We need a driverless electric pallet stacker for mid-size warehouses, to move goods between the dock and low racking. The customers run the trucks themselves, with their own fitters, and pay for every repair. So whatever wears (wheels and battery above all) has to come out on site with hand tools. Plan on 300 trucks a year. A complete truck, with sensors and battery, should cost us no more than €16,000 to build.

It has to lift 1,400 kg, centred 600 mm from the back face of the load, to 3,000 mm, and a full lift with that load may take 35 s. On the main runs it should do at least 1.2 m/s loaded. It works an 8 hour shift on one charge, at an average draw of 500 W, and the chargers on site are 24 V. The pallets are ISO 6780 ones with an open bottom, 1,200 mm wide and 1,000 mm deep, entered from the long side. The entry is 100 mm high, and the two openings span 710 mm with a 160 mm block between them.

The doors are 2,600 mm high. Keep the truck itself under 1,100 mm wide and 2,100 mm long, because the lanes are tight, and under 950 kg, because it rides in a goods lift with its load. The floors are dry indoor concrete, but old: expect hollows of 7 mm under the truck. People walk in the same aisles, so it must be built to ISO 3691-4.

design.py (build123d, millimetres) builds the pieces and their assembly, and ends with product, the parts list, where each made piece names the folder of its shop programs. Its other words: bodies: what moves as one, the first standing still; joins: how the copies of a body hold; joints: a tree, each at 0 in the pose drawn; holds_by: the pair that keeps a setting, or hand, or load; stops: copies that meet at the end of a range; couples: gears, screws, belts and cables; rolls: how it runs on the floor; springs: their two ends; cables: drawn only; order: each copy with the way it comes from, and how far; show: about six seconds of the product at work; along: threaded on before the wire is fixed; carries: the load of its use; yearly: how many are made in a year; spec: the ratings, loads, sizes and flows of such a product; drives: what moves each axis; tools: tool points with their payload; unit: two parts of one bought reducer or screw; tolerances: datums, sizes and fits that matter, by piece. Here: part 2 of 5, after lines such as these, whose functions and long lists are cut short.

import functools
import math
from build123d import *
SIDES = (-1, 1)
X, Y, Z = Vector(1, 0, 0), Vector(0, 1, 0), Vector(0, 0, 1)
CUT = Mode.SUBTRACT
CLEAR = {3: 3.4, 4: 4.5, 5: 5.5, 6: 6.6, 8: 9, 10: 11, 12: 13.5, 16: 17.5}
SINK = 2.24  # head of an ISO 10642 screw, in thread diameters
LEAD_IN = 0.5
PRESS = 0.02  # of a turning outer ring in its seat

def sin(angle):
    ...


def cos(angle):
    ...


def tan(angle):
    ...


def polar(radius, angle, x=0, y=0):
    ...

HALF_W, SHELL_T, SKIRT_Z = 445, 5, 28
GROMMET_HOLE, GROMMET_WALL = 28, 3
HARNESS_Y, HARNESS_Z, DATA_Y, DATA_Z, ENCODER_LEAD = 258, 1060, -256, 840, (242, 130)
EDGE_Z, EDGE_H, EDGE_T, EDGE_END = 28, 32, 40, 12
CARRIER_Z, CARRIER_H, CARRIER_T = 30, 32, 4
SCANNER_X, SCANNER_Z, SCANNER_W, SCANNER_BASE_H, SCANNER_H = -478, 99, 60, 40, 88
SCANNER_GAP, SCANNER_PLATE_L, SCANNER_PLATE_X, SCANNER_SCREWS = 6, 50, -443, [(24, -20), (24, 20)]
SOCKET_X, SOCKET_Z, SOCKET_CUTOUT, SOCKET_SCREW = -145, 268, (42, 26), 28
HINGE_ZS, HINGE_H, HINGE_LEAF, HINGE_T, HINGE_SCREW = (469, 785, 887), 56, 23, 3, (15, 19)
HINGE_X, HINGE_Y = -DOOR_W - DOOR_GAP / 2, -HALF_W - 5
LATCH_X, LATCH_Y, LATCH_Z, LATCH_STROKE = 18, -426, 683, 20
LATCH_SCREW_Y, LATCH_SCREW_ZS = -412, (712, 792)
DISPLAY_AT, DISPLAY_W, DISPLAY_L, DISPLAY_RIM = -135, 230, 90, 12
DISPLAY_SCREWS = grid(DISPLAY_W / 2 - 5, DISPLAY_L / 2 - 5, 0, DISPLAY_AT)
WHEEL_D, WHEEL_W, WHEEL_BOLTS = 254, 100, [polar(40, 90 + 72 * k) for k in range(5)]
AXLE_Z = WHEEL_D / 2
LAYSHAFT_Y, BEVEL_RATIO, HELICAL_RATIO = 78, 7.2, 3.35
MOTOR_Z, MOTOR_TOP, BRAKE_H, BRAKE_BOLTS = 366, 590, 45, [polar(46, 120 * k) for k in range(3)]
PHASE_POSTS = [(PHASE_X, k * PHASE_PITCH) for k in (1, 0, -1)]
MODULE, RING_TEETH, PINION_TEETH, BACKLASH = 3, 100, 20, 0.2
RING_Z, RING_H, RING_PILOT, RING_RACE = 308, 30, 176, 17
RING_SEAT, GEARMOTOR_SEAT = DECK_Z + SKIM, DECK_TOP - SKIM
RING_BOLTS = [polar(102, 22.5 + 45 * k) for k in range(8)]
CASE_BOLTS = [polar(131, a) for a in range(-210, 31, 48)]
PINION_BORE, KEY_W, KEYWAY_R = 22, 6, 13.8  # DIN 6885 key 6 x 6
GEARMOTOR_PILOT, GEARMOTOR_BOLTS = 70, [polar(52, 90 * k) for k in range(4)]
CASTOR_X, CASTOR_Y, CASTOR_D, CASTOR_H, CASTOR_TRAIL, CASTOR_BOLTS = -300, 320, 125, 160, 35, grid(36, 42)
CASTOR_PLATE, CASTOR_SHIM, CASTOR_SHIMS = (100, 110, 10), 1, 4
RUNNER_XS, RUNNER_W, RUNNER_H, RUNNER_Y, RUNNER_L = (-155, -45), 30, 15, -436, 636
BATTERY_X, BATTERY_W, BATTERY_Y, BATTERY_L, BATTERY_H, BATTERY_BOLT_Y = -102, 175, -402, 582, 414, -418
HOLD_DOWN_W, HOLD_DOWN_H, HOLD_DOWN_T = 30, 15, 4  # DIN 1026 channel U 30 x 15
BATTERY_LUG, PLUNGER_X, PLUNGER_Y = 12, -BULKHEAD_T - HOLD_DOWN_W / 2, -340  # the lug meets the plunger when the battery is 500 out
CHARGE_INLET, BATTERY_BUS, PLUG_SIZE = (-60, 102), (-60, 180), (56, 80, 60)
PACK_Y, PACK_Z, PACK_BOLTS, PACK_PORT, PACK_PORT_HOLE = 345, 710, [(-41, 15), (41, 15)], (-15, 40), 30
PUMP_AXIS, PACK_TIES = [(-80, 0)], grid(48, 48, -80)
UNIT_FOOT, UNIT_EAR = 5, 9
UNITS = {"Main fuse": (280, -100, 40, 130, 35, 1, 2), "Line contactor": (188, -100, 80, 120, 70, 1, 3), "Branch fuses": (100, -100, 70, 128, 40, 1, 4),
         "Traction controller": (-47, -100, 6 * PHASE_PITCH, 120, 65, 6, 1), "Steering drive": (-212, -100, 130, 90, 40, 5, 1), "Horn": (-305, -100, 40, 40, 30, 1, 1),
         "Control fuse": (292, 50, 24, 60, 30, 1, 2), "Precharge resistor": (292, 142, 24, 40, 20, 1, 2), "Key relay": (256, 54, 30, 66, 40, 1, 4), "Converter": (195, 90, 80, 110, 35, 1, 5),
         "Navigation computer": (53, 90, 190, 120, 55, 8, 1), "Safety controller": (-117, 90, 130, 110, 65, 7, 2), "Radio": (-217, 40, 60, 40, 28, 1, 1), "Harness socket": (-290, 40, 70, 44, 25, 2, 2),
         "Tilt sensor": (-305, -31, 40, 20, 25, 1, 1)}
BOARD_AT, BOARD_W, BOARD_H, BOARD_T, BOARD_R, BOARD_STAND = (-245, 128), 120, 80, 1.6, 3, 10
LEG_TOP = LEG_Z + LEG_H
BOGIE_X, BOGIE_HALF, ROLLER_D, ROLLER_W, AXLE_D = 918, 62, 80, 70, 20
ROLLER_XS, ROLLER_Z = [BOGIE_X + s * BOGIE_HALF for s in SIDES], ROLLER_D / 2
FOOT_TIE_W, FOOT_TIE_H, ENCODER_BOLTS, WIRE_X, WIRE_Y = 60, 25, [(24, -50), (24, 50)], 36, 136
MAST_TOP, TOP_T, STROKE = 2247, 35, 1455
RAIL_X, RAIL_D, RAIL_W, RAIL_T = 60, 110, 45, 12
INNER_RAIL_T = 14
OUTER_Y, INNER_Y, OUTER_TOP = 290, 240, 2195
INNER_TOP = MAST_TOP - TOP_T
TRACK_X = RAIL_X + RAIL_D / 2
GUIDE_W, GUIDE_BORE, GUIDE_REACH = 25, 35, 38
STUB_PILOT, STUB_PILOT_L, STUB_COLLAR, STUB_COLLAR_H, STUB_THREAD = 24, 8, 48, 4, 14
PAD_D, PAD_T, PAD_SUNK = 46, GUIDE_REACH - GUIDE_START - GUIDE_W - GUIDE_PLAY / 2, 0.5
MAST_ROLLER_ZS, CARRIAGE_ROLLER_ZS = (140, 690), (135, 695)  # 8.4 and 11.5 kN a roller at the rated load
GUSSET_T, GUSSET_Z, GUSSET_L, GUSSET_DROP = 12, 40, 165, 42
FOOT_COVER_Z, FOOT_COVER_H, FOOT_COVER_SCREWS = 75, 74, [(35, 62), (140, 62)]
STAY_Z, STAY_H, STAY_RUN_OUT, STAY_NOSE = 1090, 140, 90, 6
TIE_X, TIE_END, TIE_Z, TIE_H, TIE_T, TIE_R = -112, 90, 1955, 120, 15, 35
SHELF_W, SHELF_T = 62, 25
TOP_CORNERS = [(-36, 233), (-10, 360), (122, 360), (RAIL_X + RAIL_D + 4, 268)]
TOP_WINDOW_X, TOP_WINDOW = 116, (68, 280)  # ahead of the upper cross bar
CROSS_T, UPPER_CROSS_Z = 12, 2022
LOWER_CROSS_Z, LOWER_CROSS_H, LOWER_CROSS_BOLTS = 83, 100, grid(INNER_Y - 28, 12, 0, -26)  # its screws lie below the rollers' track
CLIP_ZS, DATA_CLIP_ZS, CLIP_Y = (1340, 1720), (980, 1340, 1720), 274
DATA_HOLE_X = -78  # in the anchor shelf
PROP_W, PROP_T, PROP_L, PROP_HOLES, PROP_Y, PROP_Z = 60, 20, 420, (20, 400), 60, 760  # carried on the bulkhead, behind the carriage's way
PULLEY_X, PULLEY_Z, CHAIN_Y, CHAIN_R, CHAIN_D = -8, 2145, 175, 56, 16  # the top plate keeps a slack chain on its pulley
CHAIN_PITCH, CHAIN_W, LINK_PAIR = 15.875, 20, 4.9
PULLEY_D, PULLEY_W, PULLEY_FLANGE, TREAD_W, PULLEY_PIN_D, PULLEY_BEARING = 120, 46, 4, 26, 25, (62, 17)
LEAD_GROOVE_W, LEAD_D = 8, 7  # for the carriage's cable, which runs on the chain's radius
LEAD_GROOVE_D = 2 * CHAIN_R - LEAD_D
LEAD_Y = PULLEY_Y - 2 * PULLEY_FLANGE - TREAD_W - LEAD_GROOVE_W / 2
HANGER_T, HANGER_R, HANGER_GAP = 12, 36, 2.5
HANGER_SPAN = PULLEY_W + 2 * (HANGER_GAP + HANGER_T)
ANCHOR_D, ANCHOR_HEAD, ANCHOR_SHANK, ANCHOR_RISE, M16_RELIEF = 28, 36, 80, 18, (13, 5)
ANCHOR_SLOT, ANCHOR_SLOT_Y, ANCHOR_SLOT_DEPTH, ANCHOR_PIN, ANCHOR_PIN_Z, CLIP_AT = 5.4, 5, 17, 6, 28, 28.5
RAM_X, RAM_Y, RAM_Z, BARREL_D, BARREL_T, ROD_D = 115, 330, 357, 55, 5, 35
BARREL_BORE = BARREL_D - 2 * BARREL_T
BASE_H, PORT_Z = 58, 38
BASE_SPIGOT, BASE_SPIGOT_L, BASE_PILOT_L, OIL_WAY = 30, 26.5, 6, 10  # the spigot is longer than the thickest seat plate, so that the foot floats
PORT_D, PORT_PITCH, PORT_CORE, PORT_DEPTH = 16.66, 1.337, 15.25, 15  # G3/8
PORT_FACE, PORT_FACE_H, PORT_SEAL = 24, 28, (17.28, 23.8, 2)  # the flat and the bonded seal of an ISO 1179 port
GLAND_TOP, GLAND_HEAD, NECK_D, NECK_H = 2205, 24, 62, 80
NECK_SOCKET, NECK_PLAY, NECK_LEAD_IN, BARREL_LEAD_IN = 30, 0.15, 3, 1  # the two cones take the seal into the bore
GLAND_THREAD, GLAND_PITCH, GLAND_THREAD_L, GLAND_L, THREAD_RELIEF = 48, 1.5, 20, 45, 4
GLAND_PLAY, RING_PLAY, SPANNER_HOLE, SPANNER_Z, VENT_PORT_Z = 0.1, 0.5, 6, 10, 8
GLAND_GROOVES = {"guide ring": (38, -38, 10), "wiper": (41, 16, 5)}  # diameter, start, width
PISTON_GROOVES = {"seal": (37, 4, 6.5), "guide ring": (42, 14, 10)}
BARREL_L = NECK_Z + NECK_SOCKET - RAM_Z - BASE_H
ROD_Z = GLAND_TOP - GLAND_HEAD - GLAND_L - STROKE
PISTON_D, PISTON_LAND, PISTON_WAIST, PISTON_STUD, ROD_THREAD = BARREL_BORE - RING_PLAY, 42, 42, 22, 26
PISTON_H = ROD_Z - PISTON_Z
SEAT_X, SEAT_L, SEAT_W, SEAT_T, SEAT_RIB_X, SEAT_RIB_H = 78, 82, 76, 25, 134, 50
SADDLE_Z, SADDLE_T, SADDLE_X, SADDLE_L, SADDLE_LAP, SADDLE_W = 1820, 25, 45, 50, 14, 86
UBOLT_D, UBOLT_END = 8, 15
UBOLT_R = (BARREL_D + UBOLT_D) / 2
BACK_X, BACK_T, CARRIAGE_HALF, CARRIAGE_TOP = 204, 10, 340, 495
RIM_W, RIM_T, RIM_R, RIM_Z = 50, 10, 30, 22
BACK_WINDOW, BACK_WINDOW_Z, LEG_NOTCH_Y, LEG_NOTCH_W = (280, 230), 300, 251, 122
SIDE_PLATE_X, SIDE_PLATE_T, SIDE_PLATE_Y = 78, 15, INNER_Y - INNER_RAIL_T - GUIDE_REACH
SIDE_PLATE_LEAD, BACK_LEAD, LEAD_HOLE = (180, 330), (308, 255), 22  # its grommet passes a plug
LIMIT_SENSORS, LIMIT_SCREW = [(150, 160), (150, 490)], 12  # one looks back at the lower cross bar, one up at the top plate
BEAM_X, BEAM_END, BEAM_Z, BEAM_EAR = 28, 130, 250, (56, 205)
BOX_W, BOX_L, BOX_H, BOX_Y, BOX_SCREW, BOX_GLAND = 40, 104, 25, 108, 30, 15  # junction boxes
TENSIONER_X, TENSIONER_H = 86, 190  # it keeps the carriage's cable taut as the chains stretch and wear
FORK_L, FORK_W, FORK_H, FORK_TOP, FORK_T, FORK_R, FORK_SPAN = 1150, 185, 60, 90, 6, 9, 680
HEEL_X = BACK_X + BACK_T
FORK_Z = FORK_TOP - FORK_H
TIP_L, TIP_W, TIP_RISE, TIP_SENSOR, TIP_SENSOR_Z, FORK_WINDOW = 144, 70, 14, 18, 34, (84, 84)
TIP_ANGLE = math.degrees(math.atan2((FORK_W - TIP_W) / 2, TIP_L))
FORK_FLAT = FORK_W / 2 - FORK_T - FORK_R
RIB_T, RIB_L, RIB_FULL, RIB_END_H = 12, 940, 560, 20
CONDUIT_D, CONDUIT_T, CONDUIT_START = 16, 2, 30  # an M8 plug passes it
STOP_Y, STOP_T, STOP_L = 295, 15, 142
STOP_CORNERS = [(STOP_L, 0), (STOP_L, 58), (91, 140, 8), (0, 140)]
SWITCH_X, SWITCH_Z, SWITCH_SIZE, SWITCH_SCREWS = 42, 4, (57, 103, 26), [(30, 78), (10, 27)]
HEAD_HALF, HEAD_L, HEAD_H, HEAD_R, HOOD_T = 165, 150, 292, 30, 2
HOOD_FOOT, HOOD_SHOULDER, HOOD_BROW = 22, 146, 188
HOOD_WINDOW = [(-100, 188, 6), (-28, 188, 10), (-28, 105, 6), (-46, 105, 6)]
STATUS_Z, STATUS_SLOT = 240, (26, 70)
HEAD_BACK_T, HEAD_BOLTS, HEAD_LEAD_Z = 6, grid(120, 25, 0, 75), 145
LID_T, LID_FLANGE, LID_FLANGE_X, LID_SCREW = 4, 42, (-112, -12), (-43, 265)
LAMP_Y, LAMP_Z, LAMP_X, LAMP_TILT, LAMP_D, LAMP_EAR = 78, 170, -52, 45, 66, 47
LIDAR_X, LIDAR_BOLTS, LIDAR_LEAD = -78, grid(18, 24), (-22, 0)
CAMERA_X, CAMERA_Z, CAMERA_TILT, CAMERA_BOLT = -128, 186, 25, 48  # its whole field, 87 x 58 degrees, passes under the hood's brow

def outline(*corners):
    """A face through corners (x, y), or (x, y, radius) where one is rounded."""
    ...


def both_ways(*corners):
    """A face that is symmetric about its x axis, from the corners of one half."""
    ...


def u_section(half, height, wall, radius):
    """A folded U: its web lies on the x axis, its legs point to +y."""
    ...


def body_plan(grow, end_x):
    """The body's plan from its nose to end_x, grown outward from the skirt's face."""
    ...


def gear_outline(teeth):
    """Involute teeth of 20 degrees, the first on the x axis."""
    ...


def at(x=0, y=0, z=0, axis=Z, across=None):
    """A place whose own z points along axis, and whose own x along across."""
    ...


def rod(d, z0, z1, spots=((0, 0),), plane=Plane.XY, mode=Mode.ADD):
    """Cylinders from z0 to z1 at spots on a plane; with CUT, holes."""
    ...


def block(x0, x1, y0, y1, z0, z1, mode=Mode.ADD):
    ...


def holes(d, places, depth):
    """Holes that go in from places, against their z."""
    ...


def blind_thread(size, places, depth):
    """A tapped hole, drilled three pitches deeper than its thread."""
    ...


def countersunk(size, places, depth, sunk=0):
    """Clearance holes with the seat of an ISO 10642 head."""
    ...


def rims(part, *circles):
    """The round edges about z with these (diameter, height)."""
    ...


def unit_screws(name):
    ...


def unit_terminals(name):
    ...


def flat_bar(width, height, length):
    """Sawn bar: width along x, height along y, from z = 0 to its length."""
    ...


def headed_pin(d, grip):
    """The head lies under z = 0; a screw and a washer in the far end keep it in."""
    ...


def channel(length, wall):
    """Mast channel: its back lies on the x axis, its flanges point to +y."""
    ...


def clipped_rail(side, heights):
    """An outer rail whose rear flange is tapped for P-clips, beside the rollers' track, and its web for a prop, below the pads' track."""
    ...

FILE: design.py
def make_outer_rail():
    """On the door side; it carries the leads of lidar and camera."""
    return clipped_rail(-1, DATA_CLIP_ZS)


def make_harness_rail():
    """The outer rail that carries the head's harness."""
    return clipped_rail(1, CLIP_ZS)


def make_gusset():
    """Ties bulkhead, leg and outer rail together; drawn as (x, z)."""
    top = RAM_Z - SEAT_T
    with BuildPart() as part:
        extrude(outline((0, GUSSET_Z), (GUSSET_L, GUSSET_Z), (GUSSET_L, top), (RAIL_X / 2, top), (0, top - GUSSET_DROP)), GUSSET_T)
        with Locations((0, FOOT_COVER_Z)), Locations(*FOOT_COVER_SCREWS):
            Hole(6 / 2)
    return part.part


def make_foot_cover():
    """Bolted rubbing plate on the mast's foot."""
    with BuildPart() as part:
        extrude(outline((4, 0, 3), (GUSSET_L, 0, 3), (GUSSET_L, FOOT_COVER_H, 3), (4, FOOT_COVER_H, 3)), SHELL_T)
        with Locations(*FOOT_COVER_SCREWS):
            Hole(CLEAR[6] / 2)
    return part.part


def make_stay():
    """Ties an outer rail to the bulkhead and runs out in a taper up the rail's rear flange; drawn as (x, z)"""
    top = STAY_H + STAY_RUN_OUT
    with BuildPart() as part:
        extrude(outline((0, 0), (RAIL_X, 0), (RAIL_X, top), (RAIL_X - STAY_NOSE, top), (0, STAY_H)), CROSS_T)
    return part.part


def make_mast_prop():
    """For repairs it stands on a leg, inside the outer rail, under the inner mast's lower guide roller"""
    with BuildPart() as part:
        add(flat_bar(PROP_W, PROP_T, PROP_L))
        countersunk(5, [at(0, PROP_T / 2, z, Y) for z in PROP_HOLES], PROP_T + 1, 0.5)
    return part.part


def make_upper_tie():
    """Its origin is the middle of its lower outer edge, where the head sits."""
    with BuildPart() as part:
        with BuildSketch(Plane((0, 0, 0), -Y, Z)):
            add(u_section(OUTER_Y + TIE_T, TIE_END - TIE_X, TIE_T, TIE_R))
        extrude(amount=TIE_H)
        holes(8, [at(0, y, z, -X) for y, z in HEAD_BOLTS], TIE_T + 1)
    return part.part


def make_anchor_shelf():
    """Inside the upper tie; the chains' fixed ends hang on it."""
    chain_x = PULLEY_X - CHAIN_R - TIE_X - TIE_T
    with BuildPart() as part:
        extrude(both_ways((0, OUTER_Y, TIE_R), (SHELF_W, OUTER_Y)), SHELF_T)
        with Locations(*[(chain_x, s * CHAIN_Y) for s in SIDES]):
            Hole(CLEAR[16] / 2)
        with Locations((DATA_HOLE_X - TIE_X - TIE_T, DATA_Y)):
            Hole(LEAD_HOLE / 2)
        blind_thread(4, [Pos(chain_x, BOX_Y + s * BOX_SCREW, SHELF_T) for s in SIDES], 8)
    return part.part


def make_ram_seat():
    """About the cylinder's axis; +y points outward."""
    x, y = SEAT_X - RAM_X, OUTER_Y - RAM_Y
    with BuildPart() as part:
        extrude(outline((x, y), (x + SEAT_L, y), (x + SEAT_L, y + SEAT_W, 15), (x, y + SEAT_W, 15)), SEAT_T)
        Hole(BASE_SPIGOT / 2 + 0.3)
    return part.part


def make_seat_rib():
    width = SEAT_W - GUSSET_T - 8
    with BuildPart() as part:
        extrude(outline((0, 0), (0, -SEAT_RIB_H), (12, -SEAT_RIB_H), (width, -10), (width, 0)), GUSSET_T)
    return part.part


def make_saddle():
    """The U-bolt draws the cylinder into it; about the cylinder's axis, +y outward."""
    back, rail_x, rail_y = SADDLE_X - RAM_X, RAIL_X - RAM_X, OUTER_Y - RAM_Y
    with BuildPart() as part:
        with BuildSketch():
            add(outline((back, rail_y - SADDLE_LAP), (rail_x, rail_y - SADDLE_LAP), (rail_x, rail_y), (back + SADDLE_L, rail_y), (back + SADDLE_L, rail_y + SADDLE_W, 4), (back, rail_y + SADDLE_W, 4)))
            Circle(BARREL_D / 2, mode=CUT)
        extrude(amount=SADDLE_T / 2, both=True)
        holes(CLEAR[UBOLT_D], [at(back, s * UBOLT_R, 0, -X) for s in SIDES], SADDLE_L + 1)
    return part.part


# ---------------------------------------------------------------- Inner mast
def make_inner_rail():
    """Both flanges are tapped for the lower cross bar, so that one piece serves both sides."""
    with BuildPart() as part:
        add(channel(INNER_TOP - LEG_TOP, INNER_RAIL_T))
        holes(STUB_PILOT, [at(0, 0, z - LEG_TOP, -Y) for z in MAST_ROLLER_ZS], INNER_RAIL_T + 1)
        holes(10, [at(s * RAIL_D / 2, INNER_Y - y, LOWER_CROSS_Z + LOWER_CROSS_H / 2 + z - LEG_TOP, s * X) for y, z in LOWER_CROSS_BOLTS if y > 0 for s in SIDES], INNER_RAIL_T + 1)
    return part.part


def make_top_plate():
    with BuildPart() as part:
        with BuildSketch():
            add(both_ways(*[(x, y, 5) for x, y in TOP_CORNERS]))
            with Locations((TOP_WINDOW_X, 0)):
                RectangleRounded(*TOP_WINDOW, 20, mode=CUT)
        extrude(amount=TOP_T)
        countersunk(12, [Pos(RAM_X, s * RAM_Y, TOP_T) for s in SIDES], TOP_T)
    return part.part


def make_upper_cross_bar():
    with BuildPart() as part:
        with BuildSketch():
            Rectangle(2 * (INNER_Y - RAIL_W), INNER_TOP - UPPER_CROSS_Z)
        extrude(amount=CROSS_T)
    return part.part


def make_lower_cross_bar():
    """Bolted on once the carriage is in"""
    with BuildPart() as part:
        with BuildSketch():
            RectangleRounded(2 * (INNER_Y - 6), LOWER_CROSS_H, 6)
        extrude(amount=CROSS_T)
        with Locations(*LOWER_CROSS_BOLTS):
            Hole(CLEAR[10] / 2)
    return part.part


def make_hanger():
    """One of the two plates that carry a chain pulley; drawn as (x, z) about the pin."""
    top, front = INNER_TOP - PULLEY_Z, RAIL_X - PULLEY_X
    with BuildPart() as part:
        extrude(outline((-HANGER_R, -HANGER_R, HANGER_R - 6), (0, -HANGER_R), (front, UPPER_CROSS_Z - PULLEY_Z + 10), (front, top), (-HANGER_R + 10, top), (-HANGER_R, top - 10)), HANGER_T)
        Hole(PULLEY_PIN_D / 2)
    return part.part


def make_pulley_pin():
    return headed_pin(PULLEY_PIN_D, HANGER_SPAN)


def make_pulley():
    """From z = 0: flange, chain tread, flange, cable groove, flange."""
    seat, shoulder, width = PULLEY_BEARING[0] - PRESS, PULLEY_BEARING[0] - 6, PULLEY_BEARING[1]
    with BuildPart() as part:
        with BuildSketch(Plane.XZ):
            Polygon((seat / 2, 0), (PULLEY_D / 2, 0), (PULLEY_D / 2, PULLEY_W), (seat / 2, PULLEY_W), (seat / 2, PULLEY_W - width), (shoulder / 2, PULLEY_W - width), (shoulder / 2, width), (seat / 2, width), align=None)
        revolve(axis=Axis.Z)
        chamfer(rims(part, *[(d, z) for d in (seat, PULLEY_D) for z in (0, PULLEY_W)]), LEAD_IN)
        with BuildSketch(Plane.XZ):
            with Locations((CHAIN_R - CHAIN_D / 2, PULLEY_FLANGE)):
                Rectangle(CHAIN_D, TREAD_W, align=Align.MIN)
            with Locations((LEAD_GROOVE_D / 2, 2 * PULLEY_FLANGE + TREAD_W)):
                Rectangle(CHAIN_D, LEAD_GROOVE_W, align=Align.MIN)
        revolve(axis=Axis.Z, mode=CUT)
    return part.part


def make_anchor():
    """Chain anchor: three fingers above z = 0, which put the pin in fourfold shear, and an M16 shank below."""
    relief_d, relief_l = M16_RELIEF
    with BuildPart() as part:
        with BuildSketch(Plane.XZ):
            Polygon((0, -ANCHOR_SHANK), (8, -ANCHOR_SHANK), (8, -relief_l), (relief_d / 2, -relief_l), (relief_d / 2, 0), (ANCHOR_D / 2, 0), (ANCHOR_D / 2, ANCHOR_HEAD), (0, ANCHOR_HEAD), align=None)
        revolve(axis=Axis.Z)
        chamfer(rims(part, (16, -ANCHOR_SHANK), (ANCHOR_D, ANCHOR_HEAD)), 1.5)
        with Locations(*[(0, s * ANCHOR_SLOT_Y, ANCHOR_HEAD) for s in SIDES]):
            Box(2 * ANCHOR_D, ANCHOR_SLOT, 2 * ANCHOR_SLOT_DEPTH, mode=CUT)
        holes(ANCHOR_PIN, [at(0, ANCHOR_D / 2, ANCHOR_PIN_Z, Y)], ANCHOR_D + 1)
    return part.part


def make_stub():
    """Welded axle of a guide roller; z = 0 is the face that it stands on."""
    end, seat = STUB_COLLAR_H + GUIDE_W - 0.2, GUIDE_BORE - 0.02
    with BuildPart() as part:
        with BuildSketch(Plane.XZ):
            Polygon((0, -STUB_PILOT_L), (STUB_PILOT / 2 - 0.05, -STUB_PILOT_L), (STUB_PILOT / 2 - 0.05, 0), (STUB_COLLAR / 2, 0), (STUB_COLLAR / 2, STUB_COLLAR_H),
                    (seat / 2, STUB_COLLAR_H), (seat / 2, end), (0, end), align=None)
        revolve(axis=Axis.Z)
        chamfer(rims(part, (seat, end), (STUB_PILOT - 0.1, -STUB_PILOT_L)), 1)
        blind_thread(6, [Pos(0, 0, end)], STUB_THREAD)
    return part.part


def make_thrust_pad():
    """Holds a guide roller on its stub, and takes the side load on the channel's web."""
    with BuildPart() as part:
        with BuildSketch():
            Circle(PAD_D / 2)
        extrude(amount=PAD_T)
        chamfer(rims(part, (PAD_D, PAD_T)), 1)
        countersunk(6, [Pos(0, 0, PAD_T)], PAD_T, PAD_SUNK)
    return part.part


# ---------------------------------------------------------------- Cylinders
def make_barrel():
    with BuildPart() as part:
        with BuildSketch():
            Circle(BARREL_D / 2)
            Circle(BARREL_BORE / 2, mode=CUT)
        extrude(amount=BARREL_L)
        chamfer(rims(part, (BARREL_BORE, BARREL_L)), BARREL_LEAD_IN)
    return part.part


def make_ram_base():
    """Its port looks to -x."""
    pilot, top = BARREL_BORE - 0.4, BASE_H + BASE_PILOT_L
    with BuildPart() as part:
        with BuildSketch(Plane.XZ):
            Polygon((0, -BASE_SPIGOT_L), (BASE_SPIGOT / 2, -BASE_SPIGOT_L), (BASE_SPIGOT / 2, 0), (BARREL_D / 2, 0), (BARREL_D / 2, BASE_H), (pilot / 2, BASE_H), (pilot / 2, top), (0, top), align=None)
        revolve(axis=Axis.Z)
        chamfer(rims(part, (BASE_SPIGOT, -BASE_SPIGOT_L), (pilot, top)), 1)
        holes(OIL_WAY, [Pos(0, 0, top)], top - PORT_Z + OIL_WAY)
        block(-BARREL_D, -PORT_FACE, -BARREL_D, BARREL_D, PORT_Z - PORT_FACE_H / 2, PORT_Z + PORT_FACE_H / 2, mode=CUT)
        port = at(-PORT_FACE, 0, PORT_Z, -X)
        holes(PORT_D, [port], PORT_DEPTH)
        holes(PORT_CORE, [port], PORT_FACE - 4)
        blind_thread(12, [at(0, 0, -BASE_SPIGOT_L, -Z)], ROD_THREAD)
    return part.part


def make_ram_neck():
    """Its socket centres it on the barrel, and its fillet weld lies outside, so that the piston passes no bead; the gland screws into it."""
    thread_z, socket_r = NECK_H - GLAND_THREAD_L - 1, (BARREL_D + NECK_PLAY) / 2
    relief_r, relief_z = GLAND_THREAD / 2 + 0.25, thread_z - THREAD_RELIEF
    with BuildPart() as part:
        with BuildSketch(Plane.XZ):
            Polygon((socket_r, 0), (NECK_D / 2, 0), (NECK_D / 2, NECK_H), (GLAND_THREAD / 2, NECK_H), (GLAND_THREAD / 2, thread_z), (relief_r, thread_z), (relief_r, relief_z),
                    ((GLAND_THREAD - GLAND_PITCH) / 2, relief_z), (BARREL_BORE / 2, relief_z - NECK_LEAD_IN), (BARREL_BORE / 2, NECK_SOCKET), (socket_r, NECK_SOCKET), align=None)
        revolve(axis=Axis.Z)
        chamfer(rims(part, (2 * socket_r, 0), (NECK_D, NECK_H)), LEAD_IN)
    return part.part


VENT_PORT = at(-BARREL_D / 2, 0, VENT_PORT_Z, -X)


def make_gland():
    """Guides the rod and ends the stroke; the room above the piston breathes through it. z = 0 is the underside of its head."""
    nose, bore = BARREL_BORE - GLAND_PLAY, ROD_D + RING_PLAY
    with BuildPart() as part:
        with BuildSketch(Plane.XZ):
            Polygon((bore / 2, -GLAND_L), (nose / 2, -GLAND_L), (nose / 2, -GLAND_THREAD_L), (GLAND_THREAD / 2, -GLAND_THREAD_L), (GLAND_THREAD / 2, -THREAD_RELIEF),
                    (BARREL_BORE / 2, -THREAD_RELIEF), (BARREL_BORE / 2, 0), (BARREL_D / 2, 0), (BARREL_D / 2, GLAND_HEAD), (bore / 2, GLAND_HEAD), align=None)
        revolve(axis=Axis.Z)
        chamfer(rims(part, (nose, -GLAND_L), (bore, -GLAND_L), (GLAND_THREAD, -GLAND_THREAD_L), (BARREL_D, GLAND_HEAD)), 1)
        for d, start, width in GLAND_GROOVES.values():
            rod(d, start, start + width, mode=CUT)
        holes(5, [VENT_PORT], BARREL_D / 2)
        holes(SPANNER_HOLE, [at(0, s * BARREL_D / 2, SPANNER_Z, s * Y) for s in SIDES], 3)
    return part.part


def make_piston_rod():
    length = INNER_TOP - ROD_Z
    with BuildPart() as part:
        with BuildSketch():
            Circle(ROD_D / 2)
        extrude(amount=length)
        blind_thread(12, [Pos(0, 0, length)], ROD_THREAD)
        blind_thread(16, [at(axis=-Z)], ROD_THREAD)
    return part.part


def make_piston():
    """Its long shank keeps the two guide rings apart at full stroke; its M16 stud is set in the rod with thread lock"""
    (relief_d, relief_l), top = M16_RELIEF, PISTON_H + PISTON_STUD
    with BuildPart() as part:
        with BuildSketch(Plane.XZ):
            Polygon((0, 0), (PISTON_D / 2, 0), (PISTON_D / 2, PISTON_LAND), (PISTON_WAIST / 2, PISTON_LAND + 3), (PISTON_WAIST / 2, PISTON_H),
                    (relief_d / 2, PISTON_H), (relief_d / 2, PISTON_H + relief_l), (8, PISTON_H + relief_l), (8, top), (0, top), align=None)
            for d, start, width in PISTON_GROOVES.values():
                with Locations((d / 2, start)):
                    Rectangle(PISTON_D, width, align=Align.MIN, mode=CUT)
        revolve(axis=Axis.Z)
        chamfer(rims(part, (PISTON_D, 0), (16, top)), 1.5)
        holes(SPANNER_HOLE, [at(0, s * PISTON_WAIST / 2, PISTON_H - SPANNER_Z, s * Y) for s in SIDES], 3)
    return part.part


# ---------------------------------------------------------------- Carriage
def make_carriage_back():
    """Drawn as (y, z); the legs pass through its notches."""
    half, top = CARRIAGE_HALF - RIM_T, CARRIAGE_TOP - RIM_T
    with BuildPart() as part:
        with BuildSketch():
            add(outline((-half, FORK_Z), (half, FORK_Z), (half, top, RIM_R), (-half, top, RIM_R)))
            with Locations((0, BACK_WINDOW_Z)):
                RectangleRounded(*BACK_WINDOW, 30, mode=CUT)
            with Locations(*[(s * LEG_NOTCH_Y, 0) for s in SIDES]):
                RectangleRounded(LEG_NOTCH_W, 2 * (FORK_TOP - FORK_T), 3, mode=CUT)
            with Locations(*[(s * BACK_LEAD[0], BACK_LEAD[1]) for s in SIDES]):
                Circle(LEAD_HOLE / 2, mode=CUT)
        extrude(amount=BACK_T)
    return part.part


def make_carriage_rim():
    with BuildPart() as part:
        extrude(u_section(CARRIAGE_HALF, CARRIAGE_TOP - RIM_Z, RIM_T, RIM_R), RIM_W)
    return part.part


def make_side_plate():
    """Carries two guide rollers; drawn as (x, z)"""
    top = CARRIAGE_ROLLER_ZS[1] + 35
    with BuildPart() as part:
        extrude(outline((BACK_X - 50, FORK_Z), (BACK_X, FORK_Z), (BACK_X, CARRIAGE_TOP - RIM_T), (BACK_X - 50, top, 30), (SIDE_PLATE_X, top, 30), (SIDE_PLATE_X, CARRIAGE_ROLLER_ZS[0] - 30, 30)), SIDE_PLATE_T)
        with Locations(*[(TRACK_X, z) for z in CARRIAGE_ROLLER_ZS]):
            Hole(STUB_PILOT / 2)
        with Locations(SIDE_PLATE_LEAD):
            Hole(LEAD_HOLE / 2)
        with Locations(*[(x, z + s * LIMIT_SCREW) for x, z in LIMIT_SENSORS for s in SIDES]):
            Hole(4 / 2)
    return part.part


def make_anchor_beam():
    """Between the side plates; the chains lift the carriage by it"""
    ear_x, ear_y = BEAM_EAR
    inner, chain_x = SIDE_PLATE_Y - SIDE_PLATE_T, PULLEY_X + CHAIN_R
    with BuildPart() as part:
        extrude(both_ways((BEAM_X, ear_y, 10), (ear_x, ear_y), (ear_x, SIDE_PLATE_Y + 2), (SIDE_PLATE_X, SIDE_PLATE_Y + 2), (SIDE_PLATE_X, inner), (BEAM_END, inner)), SHELF_T)
        with Locations(*[(chain_x, s * CHAIN_Y) for s in SIDES]):
            Hole(CLEAR[16] / 2)
        blind_thread(4, [Pos(chain_x, BOX_Y + s * BOX_SCREW, SHELF_T) for s in SIDES], 8)
        blind_thread(5, [at(WIRE_X, WIRE_Y, 0, -Z)], 10)
        blind_thread(8, [Pos(TENSIONER_X, LEAD_Y, SHELF_T)], 14)
    return part.part


def tip_plan(inset):
    """The pointed end of a fork, from the start of its taper, inset from the outside."""
    root = polar(inset, -90 - TIP_ANGLE, 0, FORK_W / 2)
    return [root, (TIP_L - inset, TIP_W / 2 - inset * tan(45 - TIP_ANGLE / 2), FORK_T + FORK_R - inset)]


def make_fork():
    """Its origin is the middle of its top at the heel."""
    flange_x, taper_x, web = RIM_W - BACK_T, FORK_L - TIP_L, FORK_FLAT - 1
    root, tip = tip_plan(FORK_T)
    shoulder = root[0] + (root[1] - web) / tan(TIP_ANGLE)
    with BuildPart() as part:
        with BuildSketch(Plane((flange_x, 0, 0), -Y, X)):
            add(u_section(FORK_W / 2, FORK_H, FORK_T, FORK_R))
        extrude(amount=taper_x - flange_x)
        extrude(both_ways((0, web), (taper_x + shoulder, web), (taper_x + tip[0], *tip[1:])), -FORK_T)
        with BuildSketch(), Locations(*[(x - HEEL_X, 0) for x in ROLLER_XS]):
            RectangleRounded(*FORK_WINDOW, 10)
        extrude(amount=-FORK_T, mode=CUT)
    return part.part


def make_fork_tip():
    """Closes a fork's end; its origin is on the fork's underside, where the taper starts."""
    shift = FORK_T * sin(TIP_ANGLE)
    outer, inner = tip_plan(0), tip_plan(FORK_T)
    outer[0], inner[0] = polar(shift / cos(TIP_ANGLE), -TIP_ANGLE, *outer[0]), polar(shift / cos(TIP_ANGLE), -TIP_ANGLE, *inner[0])
    half = outer + [(x, -y, *r) for x, y, *r in reversed(outer)] + [(x, -y, *r) for x, y, *r in inner] + inner[::-1]
    with BuildPart() as part:
        extrude(outline(*half), FORK_H)
        with BuildSketch(Plane.XZ):
            Polygon((0, 0), (TIP_L, 0), (TIP_L, TIP_RISE), (TIP_L - 2 * FORK_T - FORK_R, TIP_RISE), align=None)
        extrude(amount=FORK_W, both=True, mode=CUT)
        holes(TIP_SENSOR, [at(TIP_L, 0, TIP_SENSOR_Z, X)], FORK_T + 1)
    return part.part


def make_fork_rib():
    """Two stiffen each fork from inside"""
    depth = FORK_H - FORK_T
    with BuildPart() as part:
        extrude(outline((0, 0), (0, -depth), (RIB_FULL, -depth), (RIB_L, -RIB_END_H), (RIB_L, 0)), RIB_T)
    return part.part


def make_fork_conduit():
    """Keeps the tip sensor's lead off the leg and its rollers"""
    return make_ring(CONDUIT_D - 2 * CONDUIT_T, CONDUIT_D, RIB_L - CONDUIT_START)


def make_pallet_stop():
    """Also the gusset of a fork's heel."""
    with BuildPart() as part:
        extrude(outline((0, 0), *STOP_CORNERS), STOP_T)
        with Locations((SWITCH_X, SWITCH_Z)), Locations(*SWITCH_SCREWS):
            Hole(5 / 2)
    return part.part


# ---------------------------------------------------------------- Head: all about the middle of its lower rear edge
def make_hood():
    corner_x, corner_y = HEAD_R - HEAD_L, HEAD_HALF - HEAD_R
    with BuildPart() as part:
        with BuildSketch(Plane((-HEAD_L, 0, 0), -Y, Z)):
            add(u_section(HEAD_HALF, HEAD_L, HOOD_T, HEAD_R - HOOD_T))
        extrude(amount=HEAD_H)
        with BuildSketch(Plane.XZ):
            Polygon((-HOOD_FOOT, 0), (corner_x, HOOD_SHOULDER), (-HEAD_L, HOOD_SHOULDER), (-HEAD_L, 0), align=None)
            add(outline(*HOOD_WINDOW))
        extrude(amount=HEAD_HALF, both=True, mode=CUT)
        block(-HEAD_L, corner_x, -corner_y, corner_y, 0, HOOD_BROW, mode=CUT)
        for s in SIDES:  # the lower edge climbs on round each corner
            for k in range(7):
                with BuildSketch(Plane((corner_x, s * corner_y, 0), (-sin(15 * k), s * cos(15 * k), 0), (s * cos(15 * k), sin(15 * k), 0))), Locations((HEAD_R, 0)):
                    Rectangle(6 * HOOD_T, HOOD_SHOULDER + (HOOD_BROW - HOOD_SHOULDER) * k / 6, align=(Align.CENTER, Align.MIN))
            loft(mode=CUT)
        with BuildSketch(Plane.YZ.offset(-HEAD_L)), Locations((0, STATUS_Z)):
            RectangleRounded(*STATUS_SLOT, 8)
        extrude(amount=HOOD_T, mode=CUT)
        holes(CLEAR[4], [at(LID_SCREW[0], s * HEAD_HALF, LID_SCREW[1], s * Y) for s in SIDES], HOOD_T + 1)
    return part.part


def make_head_back():
    """Drawn as (y, z)."""
    with BuildPart() as part:
        with BuildSketch():
            Rectangle(2 * (HEAD_HALF - HOOD_T), HEAD_H - LID_T, align=(Align.CENTER, Align.MIN))
        extrude(amount=HEAD_BACK_T)
        with Locations(*HEAD_BOLTS):
            Hole(CLEAR[8] / 2)
        with Locations((0, HEAD_LEAD_Z)):
            Hole(GROMMET_HOLE / 2)
        with Locations(*[(y, LAMP_Z) for s in SIDES for y in (s * (LAMP_Y - LAMP_EAR), s * (LAMP_Y + LAMP_EAR))]):
            Hole(5 / 2)
    return part.part


def make_lid():
    """z = 0 is its top."""
    half = HEAD_HALF - HOOD_T - 0.2
    with BuildPart() as part:
        with BuildSketch(Plane((LID_FLANGE_X[0], 0, 0), -Y, X)):
            add(u_section(half, LID_FLANGE, LID_T, LID_T))
        extrude(amount=LID_FLANGE_X[1] - LID_FLANGE_X[0])
        extrude(both_ways((HOOD_T + 0.5 - HEAD_L, half - 2 * LID_T - 0.5, HEAD_R - 6), (0, half - 2 * LID_T - 0.5, 2)), -LID_T)
        holes(4, [at(LID_SCREW[0], s * half, LID_SCREW[1] - HEAD_H, s * Y) for s in SIDES], LID_T + 1)
        holes(CLEAR[4], [Pos(LIDAR_X + x, y) for x, y in LIDAR_BOLTS] + [Pos(CAMERA_X, s * CAMERA_BOLT) for s in SIDES], LID_T + 1)
        holes(LEAD_HOLE, [Pos(*LIDAR_LEAD)], LID_T + 1)
    return part.part


def make_pinion():
    with BuildPart() as part:
        extrude(gear_outline(PINION_TEETH), RING_H, dir=Z)
        Hole(PINION_BORE / 2)
        chamfer(rims(part, (PINION_BORE, 0), (PINION_BORE, RING_H)), LEAD_IN)
        block(0, KEYWAY_R, -KEY_W / 2, KEY_W / 2, 0, RING_H, mode=CUT)
    return part.part


# ---------------------------------------------------------------- Standard parts
SOCKET_HEAD = {3: 5.5, 4: 7, 5: 8.5, 6: 10, 8: 13, 10: 16, 12: 18}
BUTTON_HEAD = {4: (7.6, 2.2), 5: (9.5, 2.75), 6: (10.5, 3.3)}
HEXAGON = {8: (13, 5.3, 6.8, 4), 10: (16, 6.4, 8.4, 5), 12: (18, 7.5, 10.8, 6), 16: (24, 10, 14.8, 8)}  # flats; height of head, nut, thin nut


def hexagon(flats):
    with BuildSketch() as face:
        RegularPolygon(flats / 2, 6, major_radius=False)
    return face.sketch


def make_screw(standard):
    """A screw by its name, such as ISO4762 M8x20."""
    kind, size = standard.split()
    d, length = map(int, size[1:].split("x"))
    with BuildPart() as part:
        rod(d, -length, 0)
        if kind == "ISO4017":
            extrude(hexagon(HEXAGON[d][0]), HEXAGON[d][1])
            return part.part
        if kind == "ISO4026":
            top = 0
        elif kind == "ISO4762":
            top = d
            rod(SOCKET_HEAD[d], 0, top)
        elif kind == "ISO7380":
            head, top = BUTTON_HEAD[d]
            with BuildSketch(Plane.XZ):
                Polygon((0, 0), (head / 2, 0), (head / 2, 0.15 * top), (0.4 * head, 0.65 * top), (0.25 * head, top), (0, top), align=None)
            revolve(axis=Axis.Z)
        else:
            top = 0
            with BuildSketch(Plane.XZ):
                Polygon((0, 0), (SINK * d / 2, 0), (0, -SINK * d / 2), align=None)
            revolve(axis=Axis.Z)
        extrude(Pos(0, 0, top) * hexagon((0.75 if kind == "ISO4762" else 0.6) * d), -0.4 * d, mode=CUT)
    return part.part


def make_nut(d, flats, height):
    with BuildPart() as part:
        extrude(hexagon(flats), height)
        Hole(d / 2)
    return part.part

def make_ring(bore, outside, height):
    """A washer, a bearing's ring or a seal."""
    with BuildPart() as part:
        rod(outside, 0, height)
        Hole(bore / 2)
    return part.part


def make_dowel(d, length):
    with BuildPart() as part:
        rod(d, 0, length)
        chamfer(part.edges().filter_by(GeomType.CIRCLE), 0.1 * d)
    return part.part


def make_guide_ring(bore, outside):
    """A strip that is wrapped into its groove; air passes its gap."""
    with BuildPart() as part:
        add(make_ring(bore, outside, 9.7))
        block(-outside, 0, -1.5, 1.5, 0, 10, mode=CUT)
    return part.part


def make_piston_seal():
    """A U-ring, open toward the oil."""
    bore = PISTON_GROOVES["seal"][0]
    with BuildPart() as part:
        add(make_ring(bore, BARREL_BORE + 1.2, 6))
        add(make_ring(bore + 2.6, bore + 6.2, 3.5), mode=CUT)
    return part.part


def make_breather():
    with BuildPart() as part:
        extrude(hexagon(8), 6)
        rod(5, -5, 0)
        Hole(3 / 2)
    return part.part


def make_grommet(wall, hole=GROMMET_HOLE):
    """Pushed in, barb first."""
    with BuildPart() as part:
        rod(hole, 0, wall)
        rod(hole + 1.6, -2, 0)
        rod(hole + 5, wall, wall + 2)
        Hole(hole / 2 - GROMMET_WALL)
    return part.part


def make_standoff():
    with BuildPart() as part:
        extrude(hexagon(5.5), BOARD_STAND)
        rod(3, -6, 0)
        rod(3, BOARD_STAND - 7, BOARD_STAND, mode=CUT)
    return part.part


def make_ubolt():
    with BuildPart() as part:
        with BuildSketch(Plane.YZ), Locations((-UBOLT_R, 0)):
            Circle(UBOLT_D / 2)
        revolve(axis=Axis.Z, revolution_arc=180)
        rod(UBOLT_D, UBOLT_END - RAM_X, 0, [(s * UBOLT_R, 0) for s in SIDES], Plane.YZ)
    return part.part


def make_chain_end():
    """The last links of a leaf chain, about the anchor's pin."""
    with BuildPart() as part:
        for y, link_number, width in ((-ANCHOR_SLOT_Y, 0, LINK_PAIR), (ANCHOR_SLOT_Y, 0, LINK_PAIR), (0, 1, CHAIN_W)):
            with BuildSketch(Plane.XZ.offset(y)), Locations((0, (link_number + 0.5) * CHAIN_PITCH)):
                SlotCenterToCenter(CHAIN_PITCH, CHAIN_D - 1, rotation=90)
            extrude(amount=width / 2, both=True)
        rod(ANCHOR_PIN, -CHAIN_W, CHAIN_W, plane=Plane.XZ, mode=CUT)
    return part.part


def make_chain_pin():
    """Its head lies under z = 0."""
    with BuildPart() as part:
        rod(9, -2, 0)
        rod(ANCHOR_PIN - 0.04, 0, CLIP_AT + 3)
        chamfer(rims(part, (ANCHOR_PIN - 0.04, CLIP_AT + 3)), LEAD_IN)
        add(Pos(0, 0, CLIP_AT) * make_ring(5, 9, 0.75), mode=CUT)
    return part.part


def make_e_clip():
    with BuildPart() as part:
        add(make_ring(5, 11, 0.7))
        block(0, 6, -2.1, 2.1, 0, 0.7, mode=CUT)
    return part.part


def make_wire_end():
    with BuildPart() as part:
        extrude(hexagon(8), 10)
        rod(5, -8, 0)
    return part.part


def make_fitting(length, *branches):
    """An adjustable G3/8 stud fitting: z = 0 is the port's face, its hexagon bears on the seal, and the branches leave square to the stud at length."""
    seat = PORT_SEAL[2]
    with BuildPart() as part:
        rod(PORT_D, -12, seat)
        rod(16, 0, length + 8)
        extrude(Pos(0, 0, seat) * hexagon(22), 10)
        if length > 30:
            extrude(Pos(0, 0, 20) * hexagon(19), 14)
        for way in branches:
            rod(15, 0, 26, plane=Plane((0, 0, length), Z, way))
            extrude(Plane((0, 0, length), Z, way).offset(16) * hexagon(17), 14)
            rod(8, 0, 30, plane=Plane((0, 0, length), Z, way), mode=CUT)
        rod(8, -12, length + 4, mode=CUT)
    return part.part


# ---------------------------------------------------------------- Drive unit: about the steering axis, z = 0 at the floor
AXLE = Plane((0, 0, AXLE_Z), X, Y)
LAYSHAFT = [(0, LAYSHAFT_Y)]
HUB_BEARING_YS, LAYSHAFT_BEARING_ZS, MOTOR_BEARING_ZS = (36, 69), (206, 250), (296, 570)


def make_gear_case():
    with BuildPart() as part:
        rod(290, RING_Z - 16, RING_Z)
        rod(234.2, RING_Z, RING_Z + 3)
        block(-16, 16, -182, -140, RING_Z - 16, RING_Z - 4)  # meets the steering stops
        rod(156, RING_Z, MOTOR_Z)
        rod(132, 262, RING_Z - 16, LAYSHAFT)
        rod(70, 262, RING_Z - 16)
        block(-40, 40, 56, 112, AXLE_Z, 262)
        rod(168, 56, 116, plane=AXLE)
        rod(152, 62, 108, plane=AXLE, mode=CUT)
        rod(84, 27, 84, plane=AXLE)
        rod(68, 27, 84, plane=AXLE, mode=CUT)
        rod(40, 195, 266, LAYSHAFT, mode=CUT)
        rod(124, 266, 290, LAYSHAFT, mode=CUT)
        rod(47, 266, MOTOR_Z, mode=CUT)
        rod(130, 322, MOTOR_Z, mode=CUT)
        rod(CLEAR[10], RING_Z - 16, RING_Z, CASE_BOLTS, mode=CUT)
    return part.part


def make_motor_housing():
    with BuildPart() as part:
        rod(140, MOTOR_Z, MOTOR_TOP)
        rod(156, MOTOR_Z, MOTOR_Z + 14)
        rod(156, MOTOR_TOP - 20, MOTOR_TOP)
        with BuildSketch(Plane.XY.offset(MOTOR_Z)), PolarLocations(72, 24):
            Rectangle(10, 4)
        extrude(amount=MOTOR_TOP - MOTOR_Z)
        rod(124, MOTOR_Z, MOTOR_TOP - 24, mode=CUT)
        rod(47, MOTOR_Z, MOTOR_TOP - 6, mode=CUT)
        rod(22, MOTOR_Z, MOTOR_TOP, mode=CUT)
        rod(5, MOTOR_TOP - 18, MOTOR_TOP, BRAKE_BOLTS, mode=CUT)
        rod(14, MOTOR_TOP, MOTOR_TOP + 18, PHASE_POSTS)
    return part.part


def make_stator():
    with BuildPart() as part:
        rod(124, 400, 540)
        rod(114, 382, 558)
        Hole(80.8 / 2)
    return part.part


def make_rotor():
    """With its shaft; the helical pinion is drawn at its pitch circle"""
    with BuildPart() as part:
        rod(19.96, 288, MOTOR_TOP + 30)
        rod(26, MOTOR_BEARING_ZS[0] + 14.1, MOTOR_BEARING_ZS[1] - 0.1)
        rod(80, 400, 540)
        rod(2 * LAYSHAFT_Y / (1 + HELICAL_RATIO) - 0.4, 268, 288)
    return part.part


def make_layshaft():
    """About its own axis; helical wheel and bevel pinion are drawn at their pitch circles"""
    with BuildPart() as part:
        rod(16.96, 199, 268)
        rod(22, LAYSHAFT_BEARING_ZS[0] + 12.1, LAYSHAFT_BEARING_ZS[1] - 0.1)
        rod(2 * LAYSHAFT_Y * HELICAL_RATIO / (1 + HELICAL_RATIO) - 0.4, 268, 288)
        with Locations((0, 0, 188)):
            Cone(7, 10, 22)
    return part.part


def make_hub():
    """Wheel flange, shaft and crown wheel; its z runs along the axle."""
    with BuildPart() as part:
        rod(40, -4, 10)
        rod(110, 10, 26)
        rod(39.96, 26, 100)
        rod(46, HUB_BEARING_YS[0] + 15.1, HUB_BEARING_YS[1] - 0.1)
        rod(144, 88.4, 104)
        rod(12, 10, 26, WHEEL_BOLTS, mode=CUT)
    return part.part


def make_wheel_rim():
    with BuildPart() as part:
        rod(204, -WHEEL_W / 2, WHEEL_W / 2)
        rod(184, -WHEEL_W / 2, -5, mode=CUT)
        rod(184, 10, WHEEL_W / 2, mode=CUT)
        Hole(40.1 / 2)
        with Locations(*WHEEL_BOLTS):
            Hole(CLEAR[12] / 2)
    return part.part


def make_tyre(bore, outside, width):
    with BuildPart() as part:
        rod(outside, -width / 2, width / 2)
        fillet(part.edges().filter_by(GeomType.CIRCLE), outside / 25)
        Hole(bore / 2)
    return part.part


def make_brake():
    with BuildPart() as part:
        rod(108, 0, BRAKE_H)
        chamfer(rims(part, (108, BRAKE_H)), 2)
        rod(21, 0, 34, mode=CUT)
        with Locations(*BRAKE_BOLTS):
            Hole(CLEAR[5] / 2)
    return part.part


def make_slewing_ring():
    """The fixed inner ring; z = 0 is its seat under the deck."""
    race = RING_Z + RING_RACE - RING_SEAT
    with BuildPart() as part:
        rod(234, RING_Z + 4 - RING_SEAT, 0)
        rod(242, race - 4, race + 4)
        rod(RING_PILOT - 0.1, 0, 6)
        chamfer(rims(part, (RING_PILOT - 0.1, 6)), 1)
        Hole(168 / 2)
        rod(12, -24, 0, RING_BOLTS, mode=CUT)
    return part.part


def make_slewing_gear():
    """The toothed outer ring, on its underside."""
    with BuildPart() as part:
        extrude(gear_outline(RING_TEETH), RING_H, dir=Z)
        Hole(234.3 / 2)
        rod(242.2, RING_RACE - 4.05, RING_RACE + 4.05, mode=CUT)
        rod(10, 0, 22, CASE_BOLTS, mode=CUT)
    return part.part


def make_steering_gearmotor():
    """z = 0 is its flange; planetary gearbox, servo and encoder stand on it in turn."""
    with BuildPart() as part:
        rod(GEARMOTOR_PILOT - 0.06, -10, 0)
        chamfer(rims(part, (GEARMOTOR_PILOT - 0.06, -10)), 1)
        rod(120, 0, 10)
        rod(84, 10, 110)
        with BuildSketch(Plane.XY.offset(110)):
            RectangleRounded(80, 80, 12)
        extrude(amount=125)
        rod(66, 235, 265)
        rod(30.1, -10, 60, mode=CUT)
        rod(38, 20, 30, mode=CUT)
        rod(CLEAR[6], 0, 10, GEARMOTOR_BOLTS, mode=CUT)
    return part.part


def make_steering_shaft():
    """With its key; z = 0 is the pinion's underside."""
    flange = GEARMOTOR_SEAT - RING_Z
    with BuildPart() as part:
        rod(PINION_BORE - 0.02, 0.5, RING_H)
        chamfer(rims(part, (PINION_BORE - 0.02, 0.5)), LEAD_IN)
        block(0, KEYWAY_R - 0.3, -KEY_W / 2 + 0.01, KEY_W / 2 - 0.01, 3, RING_H - 2)
        rod(30, RING_H, flange + 58)
        rod(37.8, flange + 20.1, flange + 29.9)
        rod(10, 0, 22, mode=CUT)
    return part.part


def make_castor_plate():
    with BuildPart() as part:
        with BuildSketch(Plane.XY.offset(CASTOR_H)):
            RectangleRounded(*CASTOR_PLATE)
        extrude(amount=-6)
        rod(76, CASTOR_H - 16, CASTOR_H - 6)
        rod(20, CASTOR_H - 26, CASTOR_H - 16)
        rod(30, CASTOR_H - 30, CASTOR_H - 26)
        rod(CLEAR[8], CASTOR_H - 6, CASTOR_H, CASTOR_BOLTS, mode=CUT)
    return part.part


def make_castor_fork():
    top = CASTOR_H - 16.05
    with BuildPart() as part:
        with BuildSketch(Plane.XZ):
            add(outline((-36, top), (-30, top - 30), (CASTOR_TRAIL - 12, CASTOR_D / 2 - 16, 10), (CASTOR_TRAIL + 20, CASTOR_D / 2 - 16, 10), (42, top)))
        extrude(amount=29, both=True)
        block(-50, 80, -23, 23, 0, CASTOR_H - 25.95, mode=CUT)
        rod(20.1, CASTOR_H - 27, top, mode=CUT)
        rod(15, -29, 29, [(CASTOR_TRAIL, CASTOR_D / 2)], Plane.XZ)
    return part.part


def make_roller_core():
    with BuildPart() as part:
        rod(58, -ROLLER_W / 2, ROLLER_W / 2)
        Hole(41 / 2)
        for s in SIDES:
            rod(47 - PRESS, s * (ROLLER_W / 2 - 14), s * ROLLER_W / 2, mode=CUT)
    return part.part


# ---------------------------------------------------------------- Bought units
def make_battery():
    """Its origin is the middle of its lower edge at the door."""
    half, ear = BATTERY_W / 2, BATTERY_Y - BATTERY_BOLT_Y
    with BuildPart() as part:
        block(-half, half, 0, BATTERY_L, 0, BATTERY_H)
        fillet(part.edges().filter_by(Axis.Z), 6)
        block(-half + 10, half - 10, -ear - 13, BATTERY_L + 25, 0, 5)
        rod(CLEAR[8], 0, 5, [(x - BATTERY_X, -ear) for x in RUNNER_XS], mode=CUT)
        rod(22, BATTERY_H, BATTERY_H + 12, [CHARGE_INLET])
        rod(14, BATTERY_H, BATTERY_H + 12, [BATTERY_BUS])  # CAN socket of its management
        block(half - 15, half - 2, BATTERY_L - 22, BATTERY_L - 6, BATTERY_H, BATTERY_H + BATTERY_LUG)  # lug in the hold-down
        block(-50, 50, -20, 0, 250, 262)  # grip
    return part.part


def make_battery_plug():
    with BuildPart() as part:
        with BuildSketch():
            RectangleRounded(*PLUG_SIZE[:2], 4)
        extrude(amount=PLUG_SIZE[2])
    return part.part


def make_plunger():
    """Index plunger, drawn with its pin out; z = 0 is its shoulder"""
    with BuildPart() as part:
        extrude(hexagon(12), 14)
        rod(10, -HOLD_DOWN_T, 0)
        rod(6, -HOLD_DOWN_T - 10, 18)
        rod(20, 18, 32)
    return part.part


def make_tensioner():
    """Spring pot, rod and cable clamp, drawn at the middle of their 60 mm of stroke"""
    clamp = [(PULLEY_X + CHAIN_R - TENSIONER_X, 0)]
    with BuildPart() as part:
        rod(8, -12, 0)
        extrude(hexagon(17), 8)
        rod(20, 8, TENSIONER_H - 50)
        rod(6, 8, TENSIONER_H)
        block(clamp[0][0], 4, -3, 3, TENSIONER_H - 10, TENSIONER_H)
        rod(14, TENSIONER_H - 20, TENSIONER_H, clamp)
        rod(LEAD_D + 0.2, TENSIONER_H - 20, TENSIONER_H, clamp, mode=CUT)
    return part.part


def make_pump_manifold():
    """z = 0 is its underside, x = 0 its mounting face."""
    with BuildPart() as part:
        block(-150, 0, -60, 60, 0, 60)
        rod(36, -205, -150, [(-25, 30)], Plane.YZ)  # proportional lowering valve
        rod(20, -175, -150, [(30, 30)], Plane.YZ)  # relief valve
        rod(10, -22, 0, PACK_BOLTS, Plane.YZ, CUT)
        rod(PORT_D, -16, 0, [PACK_PORT], Plane.YZ, CUT)
        rod(CLEAR[6], 0, 60, PACK_TIES, mode=CUT)
        rod(44, -75, 0, PUMP_AXIS)  # gear pump
        rod(14, -320, -75, PUMP_AXIS)  # suction pipe
    return part.part


def make_pump_motor():
    with BuildPart() as part:
        rod(114, 60, 230, PUMP_AXIS)
        fillet(part.edges().sort_by(Axis.Z)[-1], 10)
        with BuildSketch(Plane.XY.offset(60)), Locations(*PUMP_AXIS):
            RectangleRounded(118, 118, 11)
        extrude(amount=8)
        rod(CLEAR[6], 60, 68, PACK_TIES, mode=CUT)
        block(-175, -130, -25, 25, 140, 200)  # start contactor
        rod(12, 200, 212, [(-160, -12)])
        rod(12, 230, 242, [(-100, 0)])
    return part.part


def make_oil_tank():
    with BuildPart() as part:
        with Locations(Pos(*PUMP_AXIS[0], -177)):
            Box(150, 176, 326)
            fillet(part.edges(), 14)
            Box(134, 160, 310, mode=CUT)
        with BuildSketch(), Locations(*PUMP_AXIS):
            RectangleRounded(118, 118, 11)
        extrude(amount=-14)
        rod(28, -182, -150, [(58, -50)], Plane.YZ)
        rod(38, -66, -10, [(-182, 58)])  # filler with its breather cap
        rod(80, -30, 0, PUMP_AXIS, mode=CUT)
        rod(6, -13, 0, PACK_TIES, mode=CUT)
    return part.part


def make_unit(name):
    """A boxed electrical unit on its foot, with its terminals on the lid."""
    across, up, width, height, depth, _, rows = UNITS[name]
    with BuildPart() as part:
        with BuildSketch():
            RectangleRounded(width, height + 4 * UNIT_EAR, 4)
        extrude(amount=UNIT_FOOT)
        with BuildSketch():
            RectangleRounded(width, height, 6)
        extrude(amount=depth)
        if width > 120 and rows == 1:  # cooling ribs
            with BuildSketch(Plane.XY.offset(depth)), GridLocations(10, 0.6 * height, width // 10 - 1, 2):
                Rectangle(3, 0.3 * height)
            extrude(amount=6)
        rod(14, depth, depth + 10, unit_terminals(name))
        rod(CLEAR[5], 0, UNIT_FOOT, [(x - across, y - up) for x, y in unit_screws(name)], mode=CUT)
    return part.part


def make_junction_box():
    with BuildPart() as part:
        with BuildSketch():
            RectangleRounded(BOX_W, BOX_L, 5)
        extrude(amount=BOX_H)
        rod(12, BOX_H, BOX_H + BOX_GLAND, [(0, LEAD_Y - BOX_Y)])  # gland that grips the carriage's cable
        with Locations(*[(0, s * BOX_SCREW) for s in SIDES]):
            Hole(CLEAR[4] / 2)
    return part.part


def make_height_encoder():
    with BuildPart() as part:
        block(4, 44, -60, 60, 0, 4)
        block(4, 44, -40, 40, 4, 44)
        rod(80, 4, 44, [(0, 44)], Plane.YZ)
        rod(10, 80, 98, [(WIRE_X, 0)])
        rod(CLEAR[5], 0, 4, ENCODER_BOLTS, mode=CUT)
    return part.part


def make_limit_sensor():
    with BuildPart() as part:
        with BuildSketch():
            RectangleRounded(22, 2 * LIMIT_SCREW + 12, 3)
        extrude(amount=12)
        with Locations(*[(0, s * LIMIT_SCREW) for s in SIDES]):
            Hole(CLEAR[4] / 2)
    return part.part


def make_pallet_switch():
    with BuildPart() as part:
        with BuildSketch():
            RectangleRounded(*SWITCH_SIZE[:2], 3, align=Align.MIN)
        extrude(amount=SWITCH_SIZE[2])
        with Locations(*SWITCH_SCREWS):
            Hole(CLEAR[5] / 2)
    return part.part


def make_tip_sensor():
    with BuildPart() as part:
        rod(TIP_SENSOR, -40, 0)
        rod(8, -52, -40)
    return part.part


def make_scanner_base():
    with BuildPart() as part:
        with BuildSketch():
            RectangleRounded(SCANNER_W, SCANNER_W, 8)
        extrude(amount=SCANNER_BASE_H)
        fillet(part.edges().group_by(Axis.Z)[-1], 3)
        rod(5, 0, 9, SCANNER_SCREWS, mode=CUT)
    return part.part


def make_scanner_window():
    with BuildPart() as part:
        with Locations((0, 0, (SCANNER_BASE_H + SCANNER_H) / 2)):
            Cone(23, 27, SCANNER_H - SCANNER_BASE_H)
        fillet(part.edges().sort_by(Axis.Z)[-1], 4)
    return part.part


def make_contact_edge():
    with BuildPart() as part:
        with BuildSketch(Plane.XY.offset(EDGE_Z)) as plan:
            add(body_plan(CARRIER_T + EDGE_T, EDGE_END))
            fillet(plan.vertices().group_by(Axis.X)[-1], 16)
        extrude(amount=EDGE_H)
        fillet(part.edges().filter_by(Plane.XY), 11)
        extrude(body_plan(CARRIER_T, 2 * EDGE_END), 2 * EDGE_Z + EDGE_H, mode=CUT)
        with BuildSketch(Plane.XY.offset(EDGE_Z + 7)):  # the switching chamber
            add(body_plan(CARRIER_T + EDGE_T - 7, -EDGE_END))
            add(body_plan(CARRIER_T + 6, EDGE_END), mode=CUT)
        extrude(amount=EDGE_H - 14, mode=CUT)
    return part.part


def make_charge_socket():
    with BuildPart() as part:
        with BuildSketch():
            RectangleRounded(68, 42, 5)
        extrude(amount=4)
        with BuildSketch():
            RectangleRounded(SOCKET_CUTOUT[0] - 1, SOCKET_CUTOUT[1] - 1, 3)
        extrude(amount=-40)
        rod(19, -14, 4, [(s * 10.5, 0) for s in SIDES], mode=CUT)
        rod(CLEAR[4], 0, 4, [(s * SOCKET_SCREW, 0) for s in SIDES], mode=CUT)
    return part.part


def make_hinge_leaf(leaf):
    """The fixed (-1) or the moving (1) half of a butt hinge, about its pin."""
    back, third = -HALF_W - HINGE_Y, HINGE_H / 6
    with BuildPart() as part:
        block(leaf * 5, leaf * HINGE_LEAF, back - HINGE_T, back, -HINGE_H / 2, HINGE_H / 2)
        for z0, z1 in [(-third + 0.1, third - 0.1)] if leaf > 0 else [(-HINGE_H / 2, -third), (third, HINGE_H / 2)]:
            rod(9, z0, z1)
            block(leaf * 1.5, leaf * 5, back - HINGE_T, back, z0, z1)
        rod(5.1 if leaf > 0 else 5, -HINGE_H / 2, HINGE_H / 2, mode=CUT if leaf > 0 else Mode.ADD)
        countersunk(4, [at(leaf * HINGE_SCREW[0], back - HINGE_T, s * HINGE_SCREW[1], -Y) for s in SIDES], HINGE_T + 1)
    return part.part


def make_latch_body():
    """About the foot of its bolt."""
    low, high = (z - LATCH_Z for z in LATCH_SCREW_ZS)
    with BuildPart() as part:
        block(-LATCH_X, 3 - LATCH_X, -11, 23, low - 8, high + 8)
        for z in (low + 10, high - 22):
            block(-LATCH_X, 0, -7, 7, z, z + 12)
            rod(16, z, z + 12)
        Hole(8.1 / 2)
        rod(CLEAR[4], -LATCH_X, 3 - LATCH_X, [(LATCH_SCREW_Y - LATCH_Y, z) for z in (low, high)], Plane.YZ, CUT)
    return part.part


def make_latch_bolt():
    collar = LATCH_SCREW_ZS[0] - LATCH_Z + 22
    with BuildPart() as part:
        rod(8, 0, 104)
        chamfer(rims(part, (8, 0)), 1.5)
        rod(13, collar, LATCH_SCREW_ZS[1] - LATCH_Z - 22 - LATCH_STROKE)
        block(-4, 16, -3, 3, 102, 108)
        block(4, 16, -3, 3, 108, 120)
    return part.part


def make_latch_grip():
    with BuildPart() as part:
        block(0, 22, -6, 6, 120, 182)
        fillet(part.edges().filter_by(Axis.Y), 4)
    return part.part


def make_display():
    with BuildPart() as part:
        with BuildSketch():
            RectangleRounded(DISPLAY_W, DISPLAY_L, 4)
        extrude(amount=5)
        with BuildSketch():
            RectangleRounded(DISPLAY_W - 2 * DISPLAY_RIM - 2, DISPLAY_L - 2 * DISPLAY_RIM - 2, 6)
        extrude(amount=-32)
        rod(4, 0, 5, [(x, y - DISPLAY_AT) for x, y in DISPLAY_SCREWS], mode=CUT)
    return part.part
